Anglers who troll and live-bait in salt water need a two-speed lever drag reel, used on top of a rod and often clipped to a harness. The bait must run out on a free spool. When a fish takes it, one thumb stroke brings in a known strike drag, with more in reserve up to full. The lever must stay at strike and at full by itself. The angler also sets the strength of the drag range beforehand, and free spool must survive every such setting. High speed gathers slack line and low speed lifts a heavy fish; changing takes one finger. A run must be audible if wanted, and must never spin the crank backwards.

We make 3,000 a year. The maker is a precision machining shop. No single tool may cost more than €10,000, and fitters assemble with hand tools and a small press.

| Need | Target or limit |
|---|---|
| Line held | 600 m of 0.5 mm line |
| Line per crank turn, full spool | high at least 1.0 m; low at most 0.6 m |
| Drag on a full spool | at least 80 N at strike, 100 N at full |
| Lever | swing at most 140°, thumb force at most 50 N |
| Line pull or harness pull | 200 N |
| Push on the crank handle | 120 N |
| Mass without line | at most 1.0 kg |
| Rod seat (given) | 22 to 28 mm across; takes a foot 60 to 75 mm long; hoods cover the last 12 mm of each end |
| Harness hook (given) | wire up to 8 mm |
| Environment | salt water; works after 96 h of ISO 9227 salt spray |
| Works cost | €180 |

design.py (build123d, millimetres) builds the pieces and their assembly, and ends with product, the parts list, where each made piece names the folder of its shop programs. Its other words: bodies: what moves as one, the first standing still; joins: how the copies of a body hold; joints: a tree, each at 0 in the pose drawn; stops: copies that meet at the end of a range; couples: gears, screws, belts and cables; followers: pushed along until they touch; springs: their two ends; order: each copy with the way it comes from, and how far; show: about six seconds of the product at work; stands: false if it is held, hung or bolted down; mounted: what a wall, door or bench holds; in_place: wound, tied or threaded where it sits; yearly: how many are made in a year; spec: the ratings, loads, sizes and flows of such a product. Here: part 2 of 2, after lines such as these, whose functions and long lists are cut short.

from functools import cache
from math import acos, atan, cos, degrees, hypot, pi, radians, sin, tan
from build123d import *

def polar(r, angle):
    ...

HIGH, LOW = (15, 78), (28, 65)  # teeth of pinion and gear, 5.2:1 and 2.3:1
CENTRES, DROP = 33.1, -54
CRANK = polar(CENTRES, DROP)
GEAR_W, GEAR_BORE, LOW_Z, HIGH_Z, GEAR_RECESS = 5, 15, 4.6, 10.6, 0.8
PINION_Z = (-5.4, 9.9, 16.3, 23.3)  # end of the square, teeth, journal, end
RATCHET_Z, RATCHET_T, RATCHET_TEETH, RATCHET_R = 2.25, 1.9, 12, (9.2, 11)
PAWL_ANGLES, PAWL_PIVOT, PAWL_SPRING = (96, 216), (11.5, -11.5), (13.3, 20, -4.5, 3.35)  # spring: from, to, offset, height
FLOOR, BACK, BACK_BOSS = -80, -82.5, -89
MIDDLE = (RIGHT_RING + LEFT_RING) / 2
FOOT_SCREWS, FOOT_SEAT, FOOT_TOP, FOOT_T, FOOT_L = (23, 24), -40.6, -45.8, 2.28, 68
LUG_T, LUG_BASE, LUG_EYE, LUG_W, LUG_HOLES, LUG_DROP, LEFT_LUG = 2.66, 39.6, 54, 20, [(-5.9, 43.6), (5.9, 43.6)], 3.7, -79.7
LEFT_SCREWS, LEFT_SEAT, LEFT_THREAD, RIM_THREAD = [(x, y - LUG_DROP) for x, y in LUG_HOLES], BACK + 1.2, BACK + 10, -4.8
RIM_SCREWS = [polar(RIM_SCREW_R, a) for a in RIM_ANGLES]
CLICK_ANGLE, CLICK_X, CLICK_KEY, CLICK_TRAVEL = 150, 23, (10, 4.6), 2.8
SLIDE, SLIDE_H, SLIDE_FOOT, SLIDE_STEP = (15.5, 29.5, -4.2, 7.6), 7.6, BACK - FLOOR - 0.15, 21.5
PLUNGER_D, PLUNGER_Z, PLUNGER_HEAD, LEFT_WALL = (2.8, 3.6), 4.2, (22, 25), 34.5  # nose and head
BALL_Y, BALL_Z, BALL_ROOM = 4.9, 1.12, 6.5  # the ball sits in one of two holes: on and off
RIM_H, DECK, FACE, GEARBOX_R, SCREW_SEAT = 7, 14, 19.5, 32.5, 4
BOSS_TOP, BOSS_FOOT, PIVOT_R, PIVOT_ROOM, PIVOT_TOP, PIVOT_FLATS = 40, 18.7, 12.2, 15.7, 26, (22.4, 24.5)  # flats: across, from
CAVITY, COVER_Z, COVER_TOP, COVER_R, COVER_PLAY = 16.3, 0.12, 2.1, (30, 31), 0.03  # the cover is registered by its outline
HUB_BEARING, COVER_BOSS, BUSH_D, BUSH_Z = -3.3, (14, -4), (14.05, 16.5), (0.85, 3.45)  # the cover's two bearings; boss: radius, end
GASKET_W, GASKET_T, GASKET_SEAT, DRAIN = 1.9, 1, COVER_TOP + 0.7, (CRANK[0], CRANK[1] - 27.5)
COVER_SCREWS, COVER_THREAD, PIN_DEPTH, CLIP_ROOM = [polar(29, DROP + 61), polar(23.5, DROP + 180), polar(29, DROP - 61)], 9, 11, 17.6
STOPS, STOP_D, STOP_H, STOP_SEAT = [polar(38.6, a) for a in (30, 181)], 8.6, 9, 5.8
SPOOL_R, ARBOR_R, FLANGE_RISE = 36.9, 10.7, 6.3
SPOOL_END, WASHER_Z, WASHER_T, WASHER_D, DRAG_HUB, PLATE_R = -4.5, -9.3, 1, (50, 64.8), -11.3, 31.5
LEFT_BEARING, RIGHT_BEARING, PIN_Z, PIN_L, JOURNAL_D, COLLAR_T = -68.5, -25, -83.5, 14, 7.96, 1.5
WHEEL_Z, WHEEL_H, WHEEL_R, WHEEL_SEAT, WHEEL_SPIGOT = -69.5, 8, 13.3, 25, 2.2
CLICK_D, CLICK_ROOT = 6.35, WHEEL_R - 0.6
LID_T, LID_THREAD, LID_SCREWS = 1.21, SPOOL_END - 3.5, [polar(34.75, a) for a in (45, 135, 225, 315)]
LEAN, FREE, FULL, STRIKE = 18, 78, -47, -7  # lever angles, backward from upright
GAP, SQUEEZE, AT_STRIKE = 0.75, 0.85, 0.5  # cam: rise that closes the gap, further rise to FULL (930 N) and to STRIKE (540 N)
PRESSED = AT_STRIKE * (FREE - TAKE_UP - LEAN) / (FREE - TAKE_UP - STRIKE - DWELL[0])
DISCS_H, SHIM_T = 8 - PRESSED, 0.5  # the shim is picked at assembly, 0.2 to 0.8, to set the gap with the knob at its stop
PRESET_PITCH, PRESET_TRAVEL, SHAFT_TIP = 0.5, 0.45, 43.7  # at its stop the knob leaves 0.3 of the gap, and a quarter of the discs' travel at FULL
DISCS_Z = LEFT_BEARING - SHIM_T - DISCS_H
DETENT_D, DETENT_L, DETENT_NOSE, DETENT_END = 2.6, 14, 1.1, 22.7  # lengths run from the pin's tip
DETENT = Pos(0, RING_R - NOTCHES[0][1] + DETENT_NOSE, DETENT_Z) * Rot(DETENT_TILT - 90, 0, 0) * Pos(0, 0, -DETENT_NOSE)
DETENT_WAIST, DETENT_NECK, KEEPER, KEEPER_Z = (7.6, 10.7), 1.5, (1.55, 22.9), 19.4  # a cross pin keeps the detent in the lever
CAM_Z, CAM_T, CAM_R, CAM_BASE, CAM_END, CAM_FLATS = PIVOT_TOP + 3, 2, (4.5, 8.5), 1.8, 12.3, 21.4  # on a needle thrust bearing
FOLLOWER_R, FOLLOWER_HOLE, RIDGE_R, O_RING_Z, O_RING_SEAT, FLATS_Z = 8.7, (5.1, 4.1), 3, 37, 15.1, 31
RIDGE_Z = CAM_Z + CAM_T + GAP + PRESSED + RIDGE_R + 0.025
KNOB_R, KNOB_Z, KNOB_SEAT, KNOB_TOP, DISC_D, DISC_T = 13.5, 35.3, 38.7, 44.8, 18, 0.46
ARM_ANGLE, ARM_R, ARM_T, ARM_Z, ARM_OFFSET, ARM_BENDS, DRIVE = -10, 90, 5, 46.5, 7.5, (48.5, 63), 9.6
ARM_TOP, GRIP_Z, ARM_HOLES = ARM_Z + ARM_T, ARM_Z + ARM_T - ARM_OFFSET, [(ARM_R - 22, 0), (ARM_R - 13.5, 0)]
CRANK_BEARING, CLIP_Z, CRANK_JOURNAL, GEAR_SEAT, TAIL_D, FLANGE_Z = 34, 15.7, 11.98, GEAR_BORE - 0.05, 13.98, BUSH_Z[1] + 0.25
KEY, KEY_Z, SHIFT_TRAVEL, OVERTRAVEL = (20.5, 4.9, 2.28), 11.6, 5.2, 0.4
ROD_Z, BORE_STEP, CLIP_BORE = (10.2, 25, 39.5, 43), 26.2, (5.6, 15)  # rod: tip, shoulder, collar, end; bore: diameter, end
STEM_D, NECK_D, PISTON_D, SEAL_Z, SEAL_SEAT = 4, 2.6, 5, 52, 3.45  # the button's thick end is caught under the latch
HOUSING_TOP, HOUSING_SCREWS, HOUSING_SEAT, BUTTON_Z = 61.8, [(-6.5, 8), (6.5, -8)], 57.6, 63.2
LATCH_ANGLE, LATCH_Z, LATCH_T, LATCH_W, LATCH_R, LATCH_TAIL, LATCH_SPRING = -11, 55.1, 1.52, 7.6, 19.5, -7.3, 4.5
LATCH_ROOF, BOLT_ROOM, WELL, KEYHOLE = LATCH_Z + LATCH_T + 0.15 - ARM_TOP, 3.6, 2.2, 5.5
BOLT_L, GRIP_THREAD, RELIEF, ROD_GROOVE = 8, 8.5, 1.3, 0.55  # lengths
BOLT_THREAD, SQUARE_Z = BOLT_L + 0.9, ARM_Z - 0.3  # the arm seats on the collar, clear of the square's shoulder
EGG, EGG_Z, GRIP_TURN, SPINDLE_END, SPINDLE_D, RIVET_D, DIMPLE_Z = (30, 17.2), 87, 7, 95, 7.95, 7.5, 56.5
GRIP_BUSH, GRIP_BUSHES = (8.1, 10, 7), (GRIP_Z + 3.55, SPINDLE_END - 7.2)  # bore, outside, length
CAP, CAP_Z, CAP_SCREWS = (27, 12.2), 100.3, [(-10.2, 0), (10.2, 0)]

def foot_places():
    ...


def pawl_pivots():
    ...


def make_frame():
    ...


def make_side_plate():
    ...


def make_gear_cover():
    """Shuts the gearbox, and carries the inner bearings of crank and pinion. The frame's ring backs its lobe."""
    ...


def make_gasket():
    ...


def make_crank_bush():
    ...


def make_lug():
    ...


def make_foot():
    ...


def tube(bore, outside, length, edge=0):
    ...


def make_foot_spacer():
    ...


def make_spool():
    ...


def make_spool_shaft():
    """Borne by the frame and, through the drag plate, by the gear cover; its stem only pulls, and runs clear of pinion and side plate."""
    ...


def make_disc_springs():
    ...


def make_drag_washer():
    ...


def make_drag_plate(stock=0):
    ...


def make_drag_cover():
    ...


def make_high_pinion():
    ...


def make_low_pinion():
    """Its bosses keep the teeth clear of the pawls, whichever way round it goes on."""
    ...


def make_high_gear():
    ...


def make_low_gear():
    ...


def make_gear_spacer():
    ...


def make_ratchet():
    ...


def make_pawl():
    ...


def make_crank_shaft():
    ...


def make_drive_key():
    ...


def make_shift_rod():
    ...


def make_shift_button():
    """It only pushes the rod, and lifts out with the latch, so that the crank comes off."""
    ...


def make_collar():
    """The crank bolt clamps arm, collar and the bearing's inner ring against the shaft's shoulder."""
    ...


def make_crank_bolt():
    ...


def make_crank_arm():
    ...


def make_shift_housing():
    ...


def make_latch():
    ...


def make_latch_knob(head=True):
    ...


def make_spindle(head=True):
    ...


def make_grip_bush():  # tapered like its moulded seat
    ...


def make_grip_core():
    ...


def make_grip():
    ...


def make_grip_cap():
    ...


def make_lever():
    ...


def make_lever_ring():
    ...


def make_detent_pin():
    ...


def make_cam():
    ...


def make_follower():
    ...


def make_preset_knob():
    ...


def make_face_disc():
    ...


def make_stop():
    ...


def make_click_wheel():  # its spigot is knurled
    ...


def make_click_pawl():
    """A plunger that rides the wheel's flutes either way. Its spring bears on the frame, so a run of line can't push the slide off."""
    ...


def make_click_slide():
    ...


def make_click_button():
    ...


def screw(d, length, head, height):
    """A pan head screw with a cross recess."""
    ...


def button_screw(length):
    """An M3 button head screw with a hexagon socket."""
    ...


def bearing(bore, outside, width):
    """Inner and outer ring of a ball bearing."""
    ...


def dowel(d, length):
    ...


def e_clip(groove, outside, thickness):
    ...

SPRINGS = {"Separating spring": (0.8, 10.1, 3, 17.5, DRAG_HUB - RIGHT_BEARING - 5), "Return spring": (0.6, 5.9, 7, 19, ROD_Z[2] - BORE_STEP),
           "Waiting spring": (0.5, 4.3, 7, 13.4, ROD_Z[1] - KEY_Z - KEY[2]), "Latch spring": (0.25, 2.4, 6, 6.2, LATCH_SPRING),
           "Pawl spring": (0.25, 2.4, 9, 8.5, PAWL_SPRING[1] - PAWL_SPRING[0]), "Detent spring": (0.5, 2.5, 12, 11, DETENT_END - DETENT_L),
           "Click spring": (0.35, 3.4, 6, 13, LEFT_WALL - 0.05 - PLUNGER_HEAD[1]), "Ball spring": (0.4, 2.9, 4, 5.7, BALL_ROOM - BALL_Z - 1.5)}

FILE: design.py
def make_spring(name):
    wire, outside, _, _, fitted = SPRINGS[name]
    return tube(outside - 2 * wire, outside, fitted)


def meshed(teeth):
    """The turn nearest to the arm's that puts a gap of this gear opposite the pinion."""
    step = 360 / teeth
    return DROP + 180 - (round((DROP + 180 - ARM_ANGLE) / step - 0.5) + 0.5) * step


HEIGHT = EGG[1] - CRANK[1] - polar(ARM_R, ARM_ANGLE)[1]

REEL = Plane((0, 0, HEIGHT), x_dir=(0, -1, 0), z_dir=(-1, 0, 0)).location
ALONG_X, ALONG_Y, OVER = Rot(0, 90, 0), Rot(-90, 0, 0), Rot(180, 0, 0)
LEVER, PINION, CLICKER = REEL * Rot(0, 0, LEAN), REEL * Rot(0, 0, DROP), REEL * Rot(0, 0, CLICK_ANGLE)
AXLE = REEL * Pos(CRANK)
ARM = AXLE * Rot(0, 0, ARM_ANGLE)
LATCH, GRIP = ARM * Rot(0, 0, LATCH_ANGLE), ARM * Pos(ARM_R, 0) * Rot(0, 0, GRIP_TURN)
FOOT = REEL * Pos(0, FOOT_TOP, MIDDLE) * ALONG_Y
PAWLS, BALL = [REEL * Rot(0, 0, a) for a in PAWL_ANGLES], CLICKER * Pos(CLICK_X, BALL_Y, FLOOR + BALL_Z)


def up(z):
    return Pos(0, 0, z)


if __name__ == "__main__":
    lug, face_disc, stop, pawl, spacer = make_lug(), make_face_disc(), make_stop(), make_pawl(), make_foot_spacer()
    m2, m25, m25_long, m3, m5, tapping = screw(2, 4, 4, 1.6), screw(2.5, 8, 5, 2.1), screw(2.5, 10, 5, 2.1), button_screw(12), screw(5, 8, 9.5, 3.7), screw(2.2, 6.5, 4.2, 1.8)
    angular, small, hub, crank = bearing(8, 22, 7), bearing(8, 16, 5), bearing(15, 24, 5), bearing(12, 21, 5)
    pin, pawl_spring, bush = dowel(3, 8), make_spring("Pawl spring"), make_grip_bush()
    assembly = Compound(children=[
        REEL * make_frame(),  # Frame-1
        REEL * make_side_plate(),  # Side plate-1
        REEL * make_gear_cover(),  # Gear cover-1
        REEL * up(GASKET_SEAT - GASKET_T) * make_gasket(),  # Gasket-1
        REEL * up(HUB_BEARING) * hub[0],  # Hub bearing inner-1
        REEL * up(HUB_BEARING) * hub[1],  # Hub bearing outer-1
        AXLE * up(BUSH_Z[0]) * make_crank_bush(),  # Crank bush-1
        REEL * lug,  # Lug-1
        REEL * Pos(0, -LUG_DROP, LEFT_LUG) * lug,  # Lug-2
        FOOT * make_foot(),  # Foot-1
        *[FOOT * Pos(at) * spacer for at in foot_places()],  # Foot spacer
        *[FOOT * Pos(*at, -FOOT_T) * OVER * m3 for at in foot_places()],  # Foot screw
        *[REEL * Pos(*at, SCREW_SEAT) * m25 for at in RIM_SCREWS + LUG_HOLES],  # Body screw
        *[REEL * Pos(*at, LEFT_SEAT) * OVER * m25 for at in LEFT_SCREWS],  # Body screw
        *[REEL * Pos(*at, COVER_Z) * OVER * m25 for at in COVER_SCREWS],  # Body screw
        *[REEL * Pos(*at, RIM_H + STOP_SEAT) * m25_long for at in STOPS],  # Stop screw
        *[REEL * Pos(*at, RIM_H) * stop for at in STOPS],  # Stop
        REEL * up(KNOB_TOP - 0.5) * face_disc,  # Face disc-1
        REEL * up(BACK_BOSS + 0.5 - DISC_T) * face_disc,  # Face disc-2
        REEL * make_spool(),  # Spool-1
        REEL * make_spool_shaft(),  # Spool shaft-1
        REEL * Pos(-PIN_L / 2, 0, PIN_Z) * ALONG_X * tube(1.2, 2, PIN_L, 0.15),  # Cross pin-1
        REEL * up(DISCS_Z) * make_disc_springs(),  # Disc springs-1
        REEL * up(LEFT_BEARING - SHIM_T) * tube(8, 12, SHIM_T),  # Shim-1
        REEL * up(LEFT_BEARING) * angular[0],  # Left bearing inner-1
        REEL * up(LEFT_BEARING) * angular[1],  # Left bearing outer-1
        REEL * up(RIGHT_BEARING) * small[0],  # Right bearing inner-1
        REEL * up(RIGHT_BEARING) * small[1],  # Right bearing outer-1
        REEL * up(RIGHT_BEARING + 5) * make_spring("Separating spring"),  # Separating spring-1
        REEL * up(WASHER_Z) * make_drag_washer(),  # Drag washer-1
        PINION * make_drag_plate(),  # Drag plate-1
        REEL * up(DRAG_HUB) * small[0],  # Plate bearing inner-1
        REEL * up(DRAG_HUB) * small[1],  # Plate bearing outer-1
        REEL * up(SPOOL_END) * make_drag_cover(),  # Drag cover-1
        *[REEL * Pos(*at, SPOOL_END + LID_T) * m2 for at in LID_SCREWS],  # Cover screw
        CLICKER * up(WHEEL_Z) * make_click_wheel(),  # Click wheel-1
        CLICKER * up(FLOOR) * make_click_slide(),  # Click slide-1
        CLICKER * Pos(CLICK_ROOT, 0, FLOOR + PLUNGER_Z) * ALONG_X * make_click_pawl(),  # Click pawl-1
        CLICKER * Pos(PLUNGER_HEAD[1], 0, FLOOR + PLUNGER_Z) * ALONG_X * make_spring("Click spring"),  # Click spring-1
        BALL * Solid.make_sphere(1.5),  # Click ball-1
        BALL * up(1.5) * make_spring("Ball spring"),  # Ball spring-1
        CLICKER * Pos(CLICK_X, 0, FLOOR + SLIDE_FOOT) * OVER * make_click_button(),  # Click button-1
        CLICKER * Pos(CLICK_X, 0, FLOOR + SLIDE_FOOT - 2) * OVER * tapping,  # Tapping screw-1
        PINION * make_high_pinion(),  # High pinion-1
        PINION * up(RATCHET_Z + RATCHET_T) * make_low_pinion(),  # Low pinion-1
        PINION * up(RATCHET_Z) * make_ratchet(),  # Ratchet-1
        REEL * up(PINION_Z[2]) * angular[0],  # Pinion bearing inner-1
        REEL * up(PINION_Z[2]) * angular[1],  # Pinion bearing outer-1
        *[place * Pos(*PAWL_PIVOT, RATCHET_Z) * pawl for place in PAWLS],  # Pawl
        *[place * Pos(PAWL_SPRING[0], *PAWL_SPRING[2:]) * ALONG_X * pawl_spring for place in PAWLS],  # Pawl spring
        *[REEL * Pos(*at, COVER_TOP + 0.1) * pin for at in pawl_pivots()],  # Pin

        ARM * make_crank_shaft(),  # Crank shaft-1
        AXLE * Rot(0, 0, meshed(HIGH[1])) * up(HIGH_Z + GEAR_W) * OVER * make_high_gear(),  # High gear-1
        AXLE * Rot(0, 0, meshed(LOW[1])) * up(LOW_Z) * make_low_gear(),  # Low gear-1
        AXLE * up(LOW_Z + GEAR_W - GEAR_RECESS + 0.05) * make_gear_spacer(),  # Gear spacer-1
        ARM * up(CLIP_Z + 0.02) * e_clip(12, 23, 1.3),  # Gear clip-1
        AXLE * up(CRANK_BEARING) * crank[0],  # Crank bearing inner-1
        AXLE * up(CRANK_BEARING) * crank[1],  # Crank bearing outer-1
        ARM * up(KEY_Z) * make_drive_key(),  # Drive key-1
        ARM * make_shift_rod(),  # Shift rod-1
        ARM * up(KEY_Z - 0.5) * e_clip(1.9, 4.5, 0.5),  # Rod clip-1
        ARM * up(KEY_Z + KEY[2]) * make_spring("Waiting spring"),  # Waiting spring-1
        ARM * up(BORE_STEP) * make_spring("Return spring"),  # Return spring-1
        ARM * make_shift_button(),  # Shift button-1
        ARM * up(SEAL_Z) * Solid.make_torus(2.2, 0.5),  # Button seal-1
        ARM * make_collar(),  # Collar-1
        ARM * up(ARM_Z) * make_crank_arm(),  # Crank arm-1
        ARM * up(ARM_TOP) * make_crank_bolt(),  # Crank bolt-1
        ARM * up(ARM_TOP) * make_shift_housing(),  # Shift housing-1
        *[ARM * Pos(*at, HOUSING_SEAT) * m25_long for at in HOUSING_SCREWS],  # Housing screw

        LATCH * up(LATCH_Z) * make_latch(),  # Latch-1
        LATCH * Pos(LATCH_R, 0, LATCH_Z) * make_latch_knob(),  # Latch knob-1
        LATCH * Pos(LATCH_TAIL - LATCH_SPRING, 0, LATCH_Z + LATCH_T / 2) * ALONG_X * make_spring("Latch spring"),  # Latch spring-1
        GRIP * up(GRIP_Z) * make_spindle(),  # Spindle-1
        GRIP * up(EGG_Z) * make_grip_core(),  # Grip core-1
        GRIP * up(EGG_Z) * make_grip(),  # Grip-1
        GRIP * up(GRIP_BUSHES[0]) * bush,  # Grip bush-1
        GRIP * up(GRIP_BUSHES[1] + GRIP_BUSH[2]) * OVER * bush,  # Grip bush-2
        GRIP * up(SPINDLE_END) * tube(5.3, 10, 1),  # Grip washer-1
        GRIP * up(SPINDLE_END + 1) * m5,  # Grip screw-1
        GRIP * up(CAP_Z) * make_grip_cap(),  # Grip cap-1
        *[GRIP * Pos(*at, CAP_Z + 1) * tapping for at in CAP_SCREWS],  # Tapping screw
        REEL * make_lever_ring(),  # Lever ring-1
        REEL * up(PIVOT_TOP) * tube(8, 21, 1),  # Thrust washer-1
        REEL * up(PIVOT_TOP + 1) * tube(8, 21, 2),  # Needle cage-1
        LEVER * make_lever(),  # Lever-1
        LEVER * DETENT * make_detent_pin(),  # Detent pin-1
        LEVER * DETENT * up(DETENT_L) * make_spring("Detent spring"),  # Detent spring-1
        LEVER * Pos(*KEEPER, KEEPER_Z) * tube(0.9, 1.5, 6, 0.1),  # Keeper pin-1
        LEVER * up(CAM_Z) * make_cam(),  # Cam-1
        REEL * make_follower(),  # Follower-1
        REEL * up(O_RING_Z) * Solid.make_torus(8.25, 0.75),  # O-ring-1
        REEL * make_preset_knob(),  # Preset knob-1
    ])


def spot(place, x=0, y=0, z=0):
    return [round(v, 3) for v in (place * Pos(x, y, z)).position]


def way(place, x=0, y=0, z=0):
    return [round(a - b, 4) for a, b in zip((place * Pos(x, y, z)).position, place.position)]


def copies(name, *numbers):
    return [f"{name}-{k}" for k in numbers]


def put(what, source, travel=40):
    return {"put": [what] if isinstance(what, str) else what, "from": source, "travel": travel}


def rings(name, k=1):
    return [f"{name} bearing inner-{k}", f"{name} bearing outer-{k}"]


def joint(name, kind, on, place, axis, **more):
    return {"name": name, "type": kind, "on": on, "moves": name, "at": spot(place), "axis": axis, **more}


def spring(copy, a, b, start, end):
    return {"copy": copy, "from": [a, start], "to": [b, end]}


OUT, IN, UP, DOWN, FRONT, REAR = [-1, 0, 0], [1, 0, 0], [0, 0, 1], [0, 0, -1], [0, -1, 0], [0, 1, 0]
PRESET_IN, PRESET_OFF = (360 * mm / PRESET_PITCH for mm in (-PRESET_TRAVEL, SHAFT_TIP - KNOB_SEAT + 0.2))  # degrees to its stop, and to the end of its thread
PULL = SQUEEZE - PRESSED + PRESET_TRAVEL  # the shaft at FULL, with the knob at its stop
END_PLAY = DISCS_Z - COLLAR_T - FLOOR  # with the knob off, the shaft slides until its collar meets the frame
ALUMINIUM, TURNED, MARINE, ACETAL = "aluminium 6061-T6", "stainless steel 303", "stainless steel 316", "acetal (POM)"
HARD, SPRINGY = "stainless steel 420", "stainless spring steel 301"
SILVER, GOLD, STEEL, BLACK = "aluminium", "#dcae3c anodised aluminium", "stainless steel", "black plastic"
MADE = {(ALUMINIUM, SILVER): ["Frame", "Side plate", "Shift housing", "Gear cover"],
        (ALUMINIUM, GOLD): ["Spool", "Lever", "Crank arm"],
        (ALUMINIUM, "polished aluminium"): ["Preset knob", "Collar"],
        ("aluminium 5052-H32", SILVER): ["Drag cover", "Face disc"],
        (TURNED, STEEL): ["Crank bolt", "Shift rod", "Drag plate", "Detent pin"],
        (MARINE, STEEL): ["Lug", "Foot", "Foot spacer", "Latch", "Latch knob", "Shift button", "Spindle"],
        (HARD, STEEL): ["Spool shaft", "Crank shaft", "High gear", "Low gear", "High pinion", "Low pinion", "Drive key", "Ratchet", "Pawl", "Cam", "Follower", "Click wheel", "Click pawl"],
        (ACETAL, BLACK): ["Stop", "Lever ring", "Gear spacer", "Click slide", "Click button", "Grip bush"],
        ("phosphor bronze", "bronze"): ["Crank bush"], ("foam", "black rubber"): ["Gasket"],  # closed-cell EPDM
        ("PA6-GF30", BLACK): ["Grip core"], ("TPE", "#48484c plastic"): ["Grip"], ("ABS", "chrome"): ["Grip cap"],
        ("phenolic laminate", BLACK): ["Drag washer"], (SPRINGY, STEEL): list(SPRINGS)}
SCREWS = {"Body": "M2.5x8", "Housing": "M2.5x10", "Stop": "M2.5x10", "Cover": "M2x4", "Grip": "M5x8"}
ANGULAR = "708A angular contact ball bearing 8 x 22 x 7, 30 degrees, C0 1.4 kN"  # these two take the drag's thrust
BEARINGS = {"Left": ANGULAR, "Pinion": ANGULAR, "Right": "BEARING 688", "Plate": "BEARING 688", "Hub": "BEARING 6802", "Crank": "BEARING 6801"}
BOUGHT = {MARINE: {**{f"{name} screw": f"ISO7045 {size}, thread lock" for name, size in SCREWS.items()},
                   "Foot screw": "ISO7380 M3x12, thread lock", "Tapping screw": "TAPPING 2.2x6.5", "Grip washer": "ISO7089 M5", "Shim": "shim ring 8 x 12 x 0.5"},
          SPRINGY: {"Gear clip": "DIN6799 12", "Rod clip": "DIN6799 1.9", "Cross pin": "ISO8752 2x14 spring pin", "Keeper pin": "ISO8752 1.5x6 spring pin",
                    "Disc springs": "8 disc springs 16 x 8.2 x 0.8, free height 1.2, in 4 nested pairs"},
          HARD: {"Pin": "ISO8734 3x8 hardened dowel", "Click ball": "BALL 3", "Needle cage": "AXK0821 needle thrust cage 8 x 21 x 2", "Thrust washer": "AS0821 hardened thrust washer 8 x 21 x 1",
                 **{f"{name} bearing {ring}": size for name, size in BEARINGS.items() for ring in ("inner", "outer")}}}
pieces = {name: {"folder": name.lower().replace(" ", "_"), "material": material, "finish": finish} for (material, finish), names in MADE.items() for name in names}
pieces |= {name: {"bought": size, "material": material, "finish": STEEL} for material, sizes in BOUGHT.items() for name, size in sizes.items()}
pieces["Spindle"]["set"] = pieces["Latch knob"]["set"] = True
pieces |= {name: {"bought": f"ORING {size}", "material": "rubber NBR"} for name, size in (("O-ring", "15x1.5"), ("Button seal", "3.4x1"))}
for name, male, d, pitch, z0, z1 in (("Spool shaft", True, 4, PRESET_PITCH, KNOB_SEAT - PRESET_TRAVEL + RELIEF, SHAFT_TIP), ("Preset knob", False, 4, PRESET_PITCH, KNOB_SEAT, KNOB_TOP - 0.5),
                                     ("Crank bolt", True, 8, 0.75, -RELIEF, -BOLT_L), ("Crank shaft", False, 8, 0.75, ARM_TOP - 0.3, ARM_TOP - 0.3 - BOLT_THREAD)):
    pieces[name]["threads"] = [{"male": male, "d": d, "pitch": pitch, "from": [0, 0, z0], "to": [0, 0, z1]}]

product = {
    "name": "Two-speed lever drag fishing reel", "yearly": 3000, "pieces": pieces, "stands": False, "mounted": ["Foot-1"],
    "bodies": {"frame": ["Frame-1"], "lever": ["Lever-1", "Cam-1", "Detent spring-1", "Keeper pin-1"], "detent": ["Detent pin-1"],
               "follower": ["Follower-1", "O-ring-1"], "preset": ["Preset knob-1", "Face disc-1"],
               "shaft": ["Spool shaft-1", "Cross pin-1", "Disc springs-1"], "squeeze": ["Shim-1", "Left bearing inner-1", "Right bearing inner-1"],
               "spool": ["Spool-1", "Left bearing outer-1", "Right bearing outer-1", "Drag washer-1", "Drag cover-1", "Click wheel-1", *copies("Cover screw", 1, 2, 3, 4)],
               "pinion": ["High pinion-1", "Low pinion-1", "Ratchet-1", "Drag plate-1", "Plate bearing outer-1", "Pinion bearing inner-1", "Hub bearing inner-1"],
               "upper pawl": ["Pawl-1"], "rear pawl": ["Pawl-2"], "low gear": ["Low gear-1"],
               "crank": ["Crank shaft-1", "High gear-1", "Gear spacer-1", "Gear clip-1", "Crank bearing inner-1", "Collar-1", "Crank arm-1", "Crank bolt-1", "Shift housing-1",
                         *copies("Housing screw", 1, 2), "Spindle-1", "Grip washer-1", "Grip screw-1", "Return spring-1", "Latch spring-1"],
               "shift": ["Shift button-1", "Button seal-1"], "rod": ["Shift rod-1", "Rod clip-1", "Waiting spring-1"], "key": ["Drive key-1"], "latch": ["Latch-1", "Latch knob-1"],
               "grip": ["Grip core-1", "Grip-1", "Grip cap-1", *copies("Grip bush", 1, 2), *copies("Tapping screw", 2, 3)],
               "clicker": ["Click slide-1", "Click button-1", "Ball spring-1", "Tapping screw-1"], "click pawl": ["Click pawl-1"], "click ball": ["Click ball-1"]},
    "joins": [["Face disc-1", "Preset knob-1", "glue"], ["Face disc-2", "Frame-1", "glue"], ["Drag washer-1", "Spool-1", "glue"], ["Grip-1", "Grip core-1", "overmould"],
              ["Crank bolt-1", "Crank shaft-1", "glue"],  # thread locker, which a tool undoes
              ["Spindle-1", "Crank arm-1", "stake"], ["Latch knob-1", "Latch-1", "stake"], *[[a, b, "press"] for a, b in (
                  ("Left bearing outer-1", "Spool-1"), ("Right bearing outer-1", "Spool-1"), ("Plate bearing outer-1", "Drag plate-1"), ("Hub bearing outer-1", "Gear cover-1"),
                  ("Pinion bearing inner-1", "High pinion-1"), ("Crank bearing outer-1", "Side plate-1"), ("Crank bush-1", "Gear cover-1"), ("Click wheel-1", "Spool-1"),
                  ("Pin-1", "Side plate-1"), ("Pin-2", "Side plate-1"), ("Lever ring-1", "Side plate-1"), ("Cross pin-1", "Spool shaft-1"), ("Keeper pin-1", "Lever-1"),
                  ("Grip bush-1", "Grip core-1"), ("Grip bush-2", "Grip core-1"))]],
    "joints": [joint("lever", "hinge", "frame", REEL, OUT, range=[FULL - LEAN, FREE - LEAN], holds_by=["Detent pin-1", "Lever ring-1"]),
               joint("detent", "slide", "lever", LEVER * DETENT, way(LEVER * DETENT, z=1), range=[-0.5, 0.5]),
               joint("shaft", "slide", "frame", REEL * up(PIN_Z), OUT, range=[-END_PLAY, PULL]),
               joint("follower", "slide", "shaft", REEL * up(RIDGE_Z), OUT, range=[-PRESET_TRAVEL - 0.05, END_PLAY]),
               joint("preset", "screw", "shaft", REEL * up(KNOB_SEAT), OUT, pitch=PRESET_PITCH, range=[PRESET_IN, PRESET_OFF], comes_out=True, holds_by=["O-ring-1", "Preset knob-1"]),
               joint("squeeze", "slide", "shaft", REEL * up(LEFT_BEARING), OUT, range=[PRESSED - 1.6, PRESSED]),
               joint("spool", "hinge", "squeeze", REEL * up(MIDDLE), OUT, holds_by=["Drag washer-1", "Drag plate-1"]),  # driven by the drag's friction, which slips at the set torque
               joint("pinion", "hinge", "frame", REEL * up(HIGH_Z), OUT),  # the pawls let pinion and crank turn in the winding direction only
               *[joint(name, "hinge", "frame", place * Pos(*PAWL_PIVOT, RATCHET_Z), OUT, range=[-14, 1]) for name, place in zip(("upper pawl", "rear pawl"), PAWLS)],
               joint("crank", "hinge", "frame", AXLE * up(BOSS_TOP), OUT), joint("low gear", "hinge", "frame", AXLE * up(LOW_Z), OUT),
               joint("shift", "slide", "crank", AXLE * up(BUTTON_Z), IN, range=[0, SHIFT_TRAVEL + OVERTRAVEL], holds_by=["Latch-1", "Shift button-1"]),
               joint("rod", "slide", "crank", AXLE * up(ROD_Z[3]), IN, range=[0, SHIFT_TRAVEL + OVERTRAVEL]),
               joint("key", "slide", "rod", AXLE * up(KEY_Z), OUT, range=[0, SHIFT_TRAVEL], after={"shift": SHIFT_TRAVEL}),
               joint("latch", "slide", "crank", LATCH * up(LATCH_Z), way(LATCH, x=1), range=[-0.6, (STEM_D - NECK_D) / 2]),
               joint("grip", "hinge", "crank", GRIP * up(EGG_Z), OUT),
               joint("clicker", "slide", "frame", CLICKER * Pos(CLICK_X, 0, FLOOR), way(CLICKER, x=1), range=[0, CLICK_TRAVEL], holds_by=["Click ball-1", "Frame-1"]),
               joint("click pawl", "slide", "clicker", CLICKER * Pos(SLIDE_STEP, 0, FLOOR + PLUNGER_Z), way(CLICKER, x=1), range=[SLIDE_STEP - PLUNGER_HEAD[0], 0.8]),
               joint("click ball", "slide", "clicker", BALL, OUT, range=[-0.1, 0.6])],
    "stops": [{"joint": "lever", "at": FULL - LEAN, "between": ["Lever-1", "Stop-1"]}, {"joint": "lever", "at": FREE - LEAN, "between": ["Lever-1", "Stop-2"]},
              {"joint": "preset", "at": PRESET_IN, "between": ["Preset knob-1", "Spool shaft-1"]}],
    "couples": [{"follows": "pinion", "drive": "crank", "ratio": -HIGH[1] / HIGH[0], "between": ["High pinion-1", "High gear-1"]},
                {"follows": "low gear", "drive": "pinion", "ratio": -LOW[0] / LOW[1], "between": ["Low gear-1", "Low pinion-1"]}],
    "followers": [{"joint": "follower", "between": ["Follower-1", "Preset knob-1"], "toward": 1}, {"joint": "shaft", "between": ["Follower-1", "Cam-1"], "toward": -1},
                  {"joint": "squeeze", "between": ["Drag washer-1", "Drag plate-1"], "toward": 1},
                  {"joint": "detent", "between": ["Detent pin-1", "Lever ring-1"], "toward": -1}, {"joint": "latch", "between": ["Latch-1", "Shift button-1"], "toward": 1},
                  {"joint": "upper pawl", "between": ["Pawl-1", "Ratchet-1"], "toward": 1}, {"joint": "rear pawl", "between": ["Pawl-2", "Ratchet-1"], "toward": 1},
                  {"joint": "rod", "between": ["Shift rod-1", "Shift button-1"], "toward": -1},
                  {"joint": "click pawl", "between": ["Click pawl-1", "Click wheel-1"], "toward": -1}, {"joint": "click ball", "between": ["Click ball-1", "Frame-1"], "toward": -1}],
    "springs": [spring("Disc springs-1", "shaft", "squeeze", spot(REEL, z=DISCS_Z), spot(REEL, z=DISCS_Z + DISCS_H)),
                spring("Separating spring-1", "squeeze", "frame", spot(REEL, z=RIGHT_BEARING + 5), spot(REEL, z=DRAG_HUB)),
                spring("Return spring-1", "crank", "rod", spot(AXLE, z=BORE_STEP), spot(AXLE, z=ROD_Z[2])),
                spring("Waiting spring-1", "key", "rod", spot(AXLE, z=KEY_Z + KEY[2]), spot(AXLE, z=ROD_Z[1])),
                spring("Latch spring-1", "crank", "latch", *[spot(LATCH, x, 0, LATCH_Z + LATCH_T / 2) for x in (LATCH_TAIL - LATCH_SPRING, LATCH_TAIL)]),
                spring("Detent spring-1", "detent", "lever", *[spot(LEVER * DETENT, z=z) for z in (DETENT_L, DETENT_END)]),
                spring("Click spring-1", "click pawl", "frame", *[spot(CLICKER, x, 0, FLOOR + PLUNGER_Z) for x in (PLUNGER_HEAD[1], LEFT_WALL - 0.05)]),
                spring("Ball spring-1", "click ball", "clicker", spot(BALL, z=1.5), spot(BALL, z=BALL_ROOM - BALL_Z)),
                *[spring(f"Pawl spring-{k + 1}", name, "frame", *[spot(PAWLS[k], x, *PAWL_SPRING[2:]) for x in PAWL_SPRING[:2]]) for k, name in enumerate(("upper pawl", "rear pawl"))]],
    "order": [
        {"group": "drag plate", "steps": [{"put": ["Drag plate-1"]}, put(rings("Plate"), IN)]},
        {"group": "shaft", "steps": [{"put": ["Spool shaft-1"]}, put("Cross pin-1", FRONT), put("Disc springs-1", OUT, 120), put("Shim-1", OUT, 120)]},
        {"group": "spool", "steps": [
            {"put": ["Spool-1"]}, put(rings("Left"), IN), put("Click wheel-1", IN), put(rings("Right"), OUT), put("@shaft", IN, 125),
            put("Drag washer-1", OUT, 60), put("Separating spring-1", OUT, 70), put("@drag plate", OUT, 60), put("Drag cover-1", OUT, 60), put(copies("Cover screw", 1, 2, 3, 4), OUT, 60)]},
        {"group": "gears", "steps": [
            {"put": ["Crank shaft-1"]}, put("Low gear-1", OUT, 60), put("Drive key-1", way(ARM, x=1), 45), put("Waiting spring-1", OUT, 50), put("Return spring-1", OUT), put("Shift rod-1", OUT, 50),
            put("Rod clip-1", way(ARM, x=-1)), put("Gear spacer-1", OUT, 50), put("High gear-1", OUT, 50), put("Gear clip-1", way(ARM, x=-1), 45)]},
        {"group": "arm", "steps": [{"put": ["Crank arm-1"]}, put("Spindle-1", OUT)]},
        {"group": "latch", "steps": [{"put": ["Latch-1"]}, put("Latch knob-1", IN), put("Latch spring-1", way(LATCH, x=-1)),
                                     {"put": ["Shift button-1"], "path": [way(LATCH, x=KEYHOLE), way(LATCH, z=30)]}, put("Button seal-1", IN)]},
        {"group": "shift housing", "steps": [{"put": ["Shift housing-1"]}, put("@latch", IN)]},
        {"group": "pinion", "steps": [{"put": ["High pinion-1"]}, put(rings("Pinion"), OUT)]},
        {"group": "gear cover", "steps": [{"put": ["Gear cover-1"]}, put(rings("Hub"), OUT), put("Crank bush-1", OUT)]},
        {"group": "side plate", "steps": [
            {"put": ["Side plate-1"]}, put(rings("Crank"), IN, 50), put(copies("Pin", 1, 2), IN), put("Lever ring-1", OUT),
            put("@pinion", IN), put("@gears", IN, 60), put("Low pinion-1", IN), put("Ratchet-1", IN), put(copies("Pawl", 1, 2), IN), put(copies("Pawl spring", 1, 2), IN),
            put("Gasket-1", IN), put("@gear cover", IN), put(copies("Body screw", 10, 11, 12), IN)]},
        {"group": "lever", "steps": [{"put": ["Lever-1"]}, put("Cam-1", OUT), put("Detent spring-1", way(LEVER * DETENT, z=-1), 60), put("Detent pin-1", way(LEVER * DETENT, z=-1), 50), put("Keeper pin-1", IN)]},
        {"group": "clicker", "steps": [{"put": ["Click slide-1"]}, put("Click pawl-1", way(CLICKER, x=1)), put("Click spring-1", way(CLICKER, x=1)), put("Ball spring-1", IN), put("Click ball-1", IN)]},
        {"group": "follower", "steps": [{"put": ["Follower-1"]}, put("O-ring-1", OUT)]},
        {"group": "grip", "steps": [{"put": ["Grip core-1"]}, {"put": ["Grip-1"], "in_place": "poured"}, put("Grip bush-1", IN), put("Grip bush-2", OUT)]},  # injection moulded over the core
        {"put": ["Frame-1"]}, put("Lug-2", UP), put(copies("Body screw", 8, 9), IN), put("Face disc-2", IN),
        put("@clicker", OUT, 100), put("Click button-1", IN), put("Tapping screw-1", IN),
        put(copies("Foot spacer", 1, 2, 3, 4), DOWN), put("Foot-1", DOWN), put(copies("Foot screw", 1, 2, 3, 4), DOWN),

        put("@spool", OUT, 100), put("Lug-1", OUT, 50), put("@side plate", OUT, 60), put(copies("Body screw", *range(1, 8)), OUT, 60),
        put(copies("Stop", 1, 2), OUT, 50), put(copies("Stop screw", 1, 2), OUT, 50), put("Thrust washer-1", OUT), put("Needle cage-1", OUT), put("@lever", OUT, 50),
        put("@follower", OUT), put("Preset knob-1", OUT), put("Face disc-1", OUT),
        put("Collar-1", OUT), put("@arm", OUT), put("Crank bolt-1", OUT, 60), put("@shift housing", OUT, 50), put(copies("Housing screw", 1, 2), OUT, 50),
        put("@grip", OUT, 60), put("Grip washer-1", OUT), put("Grip screw-1", OUT), put("Grip cap-1", OUT), put(copies("Tapping screw", 2, 3), OUT)],
    "show": [{"move": {"lever": FREE - LEAN}, "seconds": 0.7}, {"move": {"spool": -720}, "seconds": 0.8}, {"move": {"clicker": CLICK_TRAVEL}, "seconds": 0.3},
             {"move": {"lever": STRIKE - LEAN}, "seconds": 0.8}, {"move": {"shift": SHIFT_TRAVEL}, "seconds": 0.4}, {"move": {"shift": 0}, "seconds": 0.3},
             {"move": {"crank": -720, "grip": 720, "spool": 720 * HIGH[1] / HIGH[0] - 720}, "seconds": 3, "steady": True}, {"move": {"lever": FULL - LEAN}, "seconds": 0.5}],
    "spec": {"grams": 1000, "use": "outdoor, wet, salt water",
             "work": [{"drive": "lever", "by": "hand", "out": "shaft", "travel": GAP + SQUEEZE, "newtons": 1100}, {"drive": "shift", "by": "finger", "out": "shift", "travel": SHIFT_TRAVEL}],
             "loads": [{"on": "Spool-1", "newtons": 200, "way": FRONT, "at": spot(REEL, 0, ARBOR_R, MIDDLE)}, {"joint": "crank", "newton_metres": 12},
                       {"on": "Lug-1", "newtons": 200, "way": REAR, "at": spot(REEL, 0, LUG_EYE, 1)}]}}
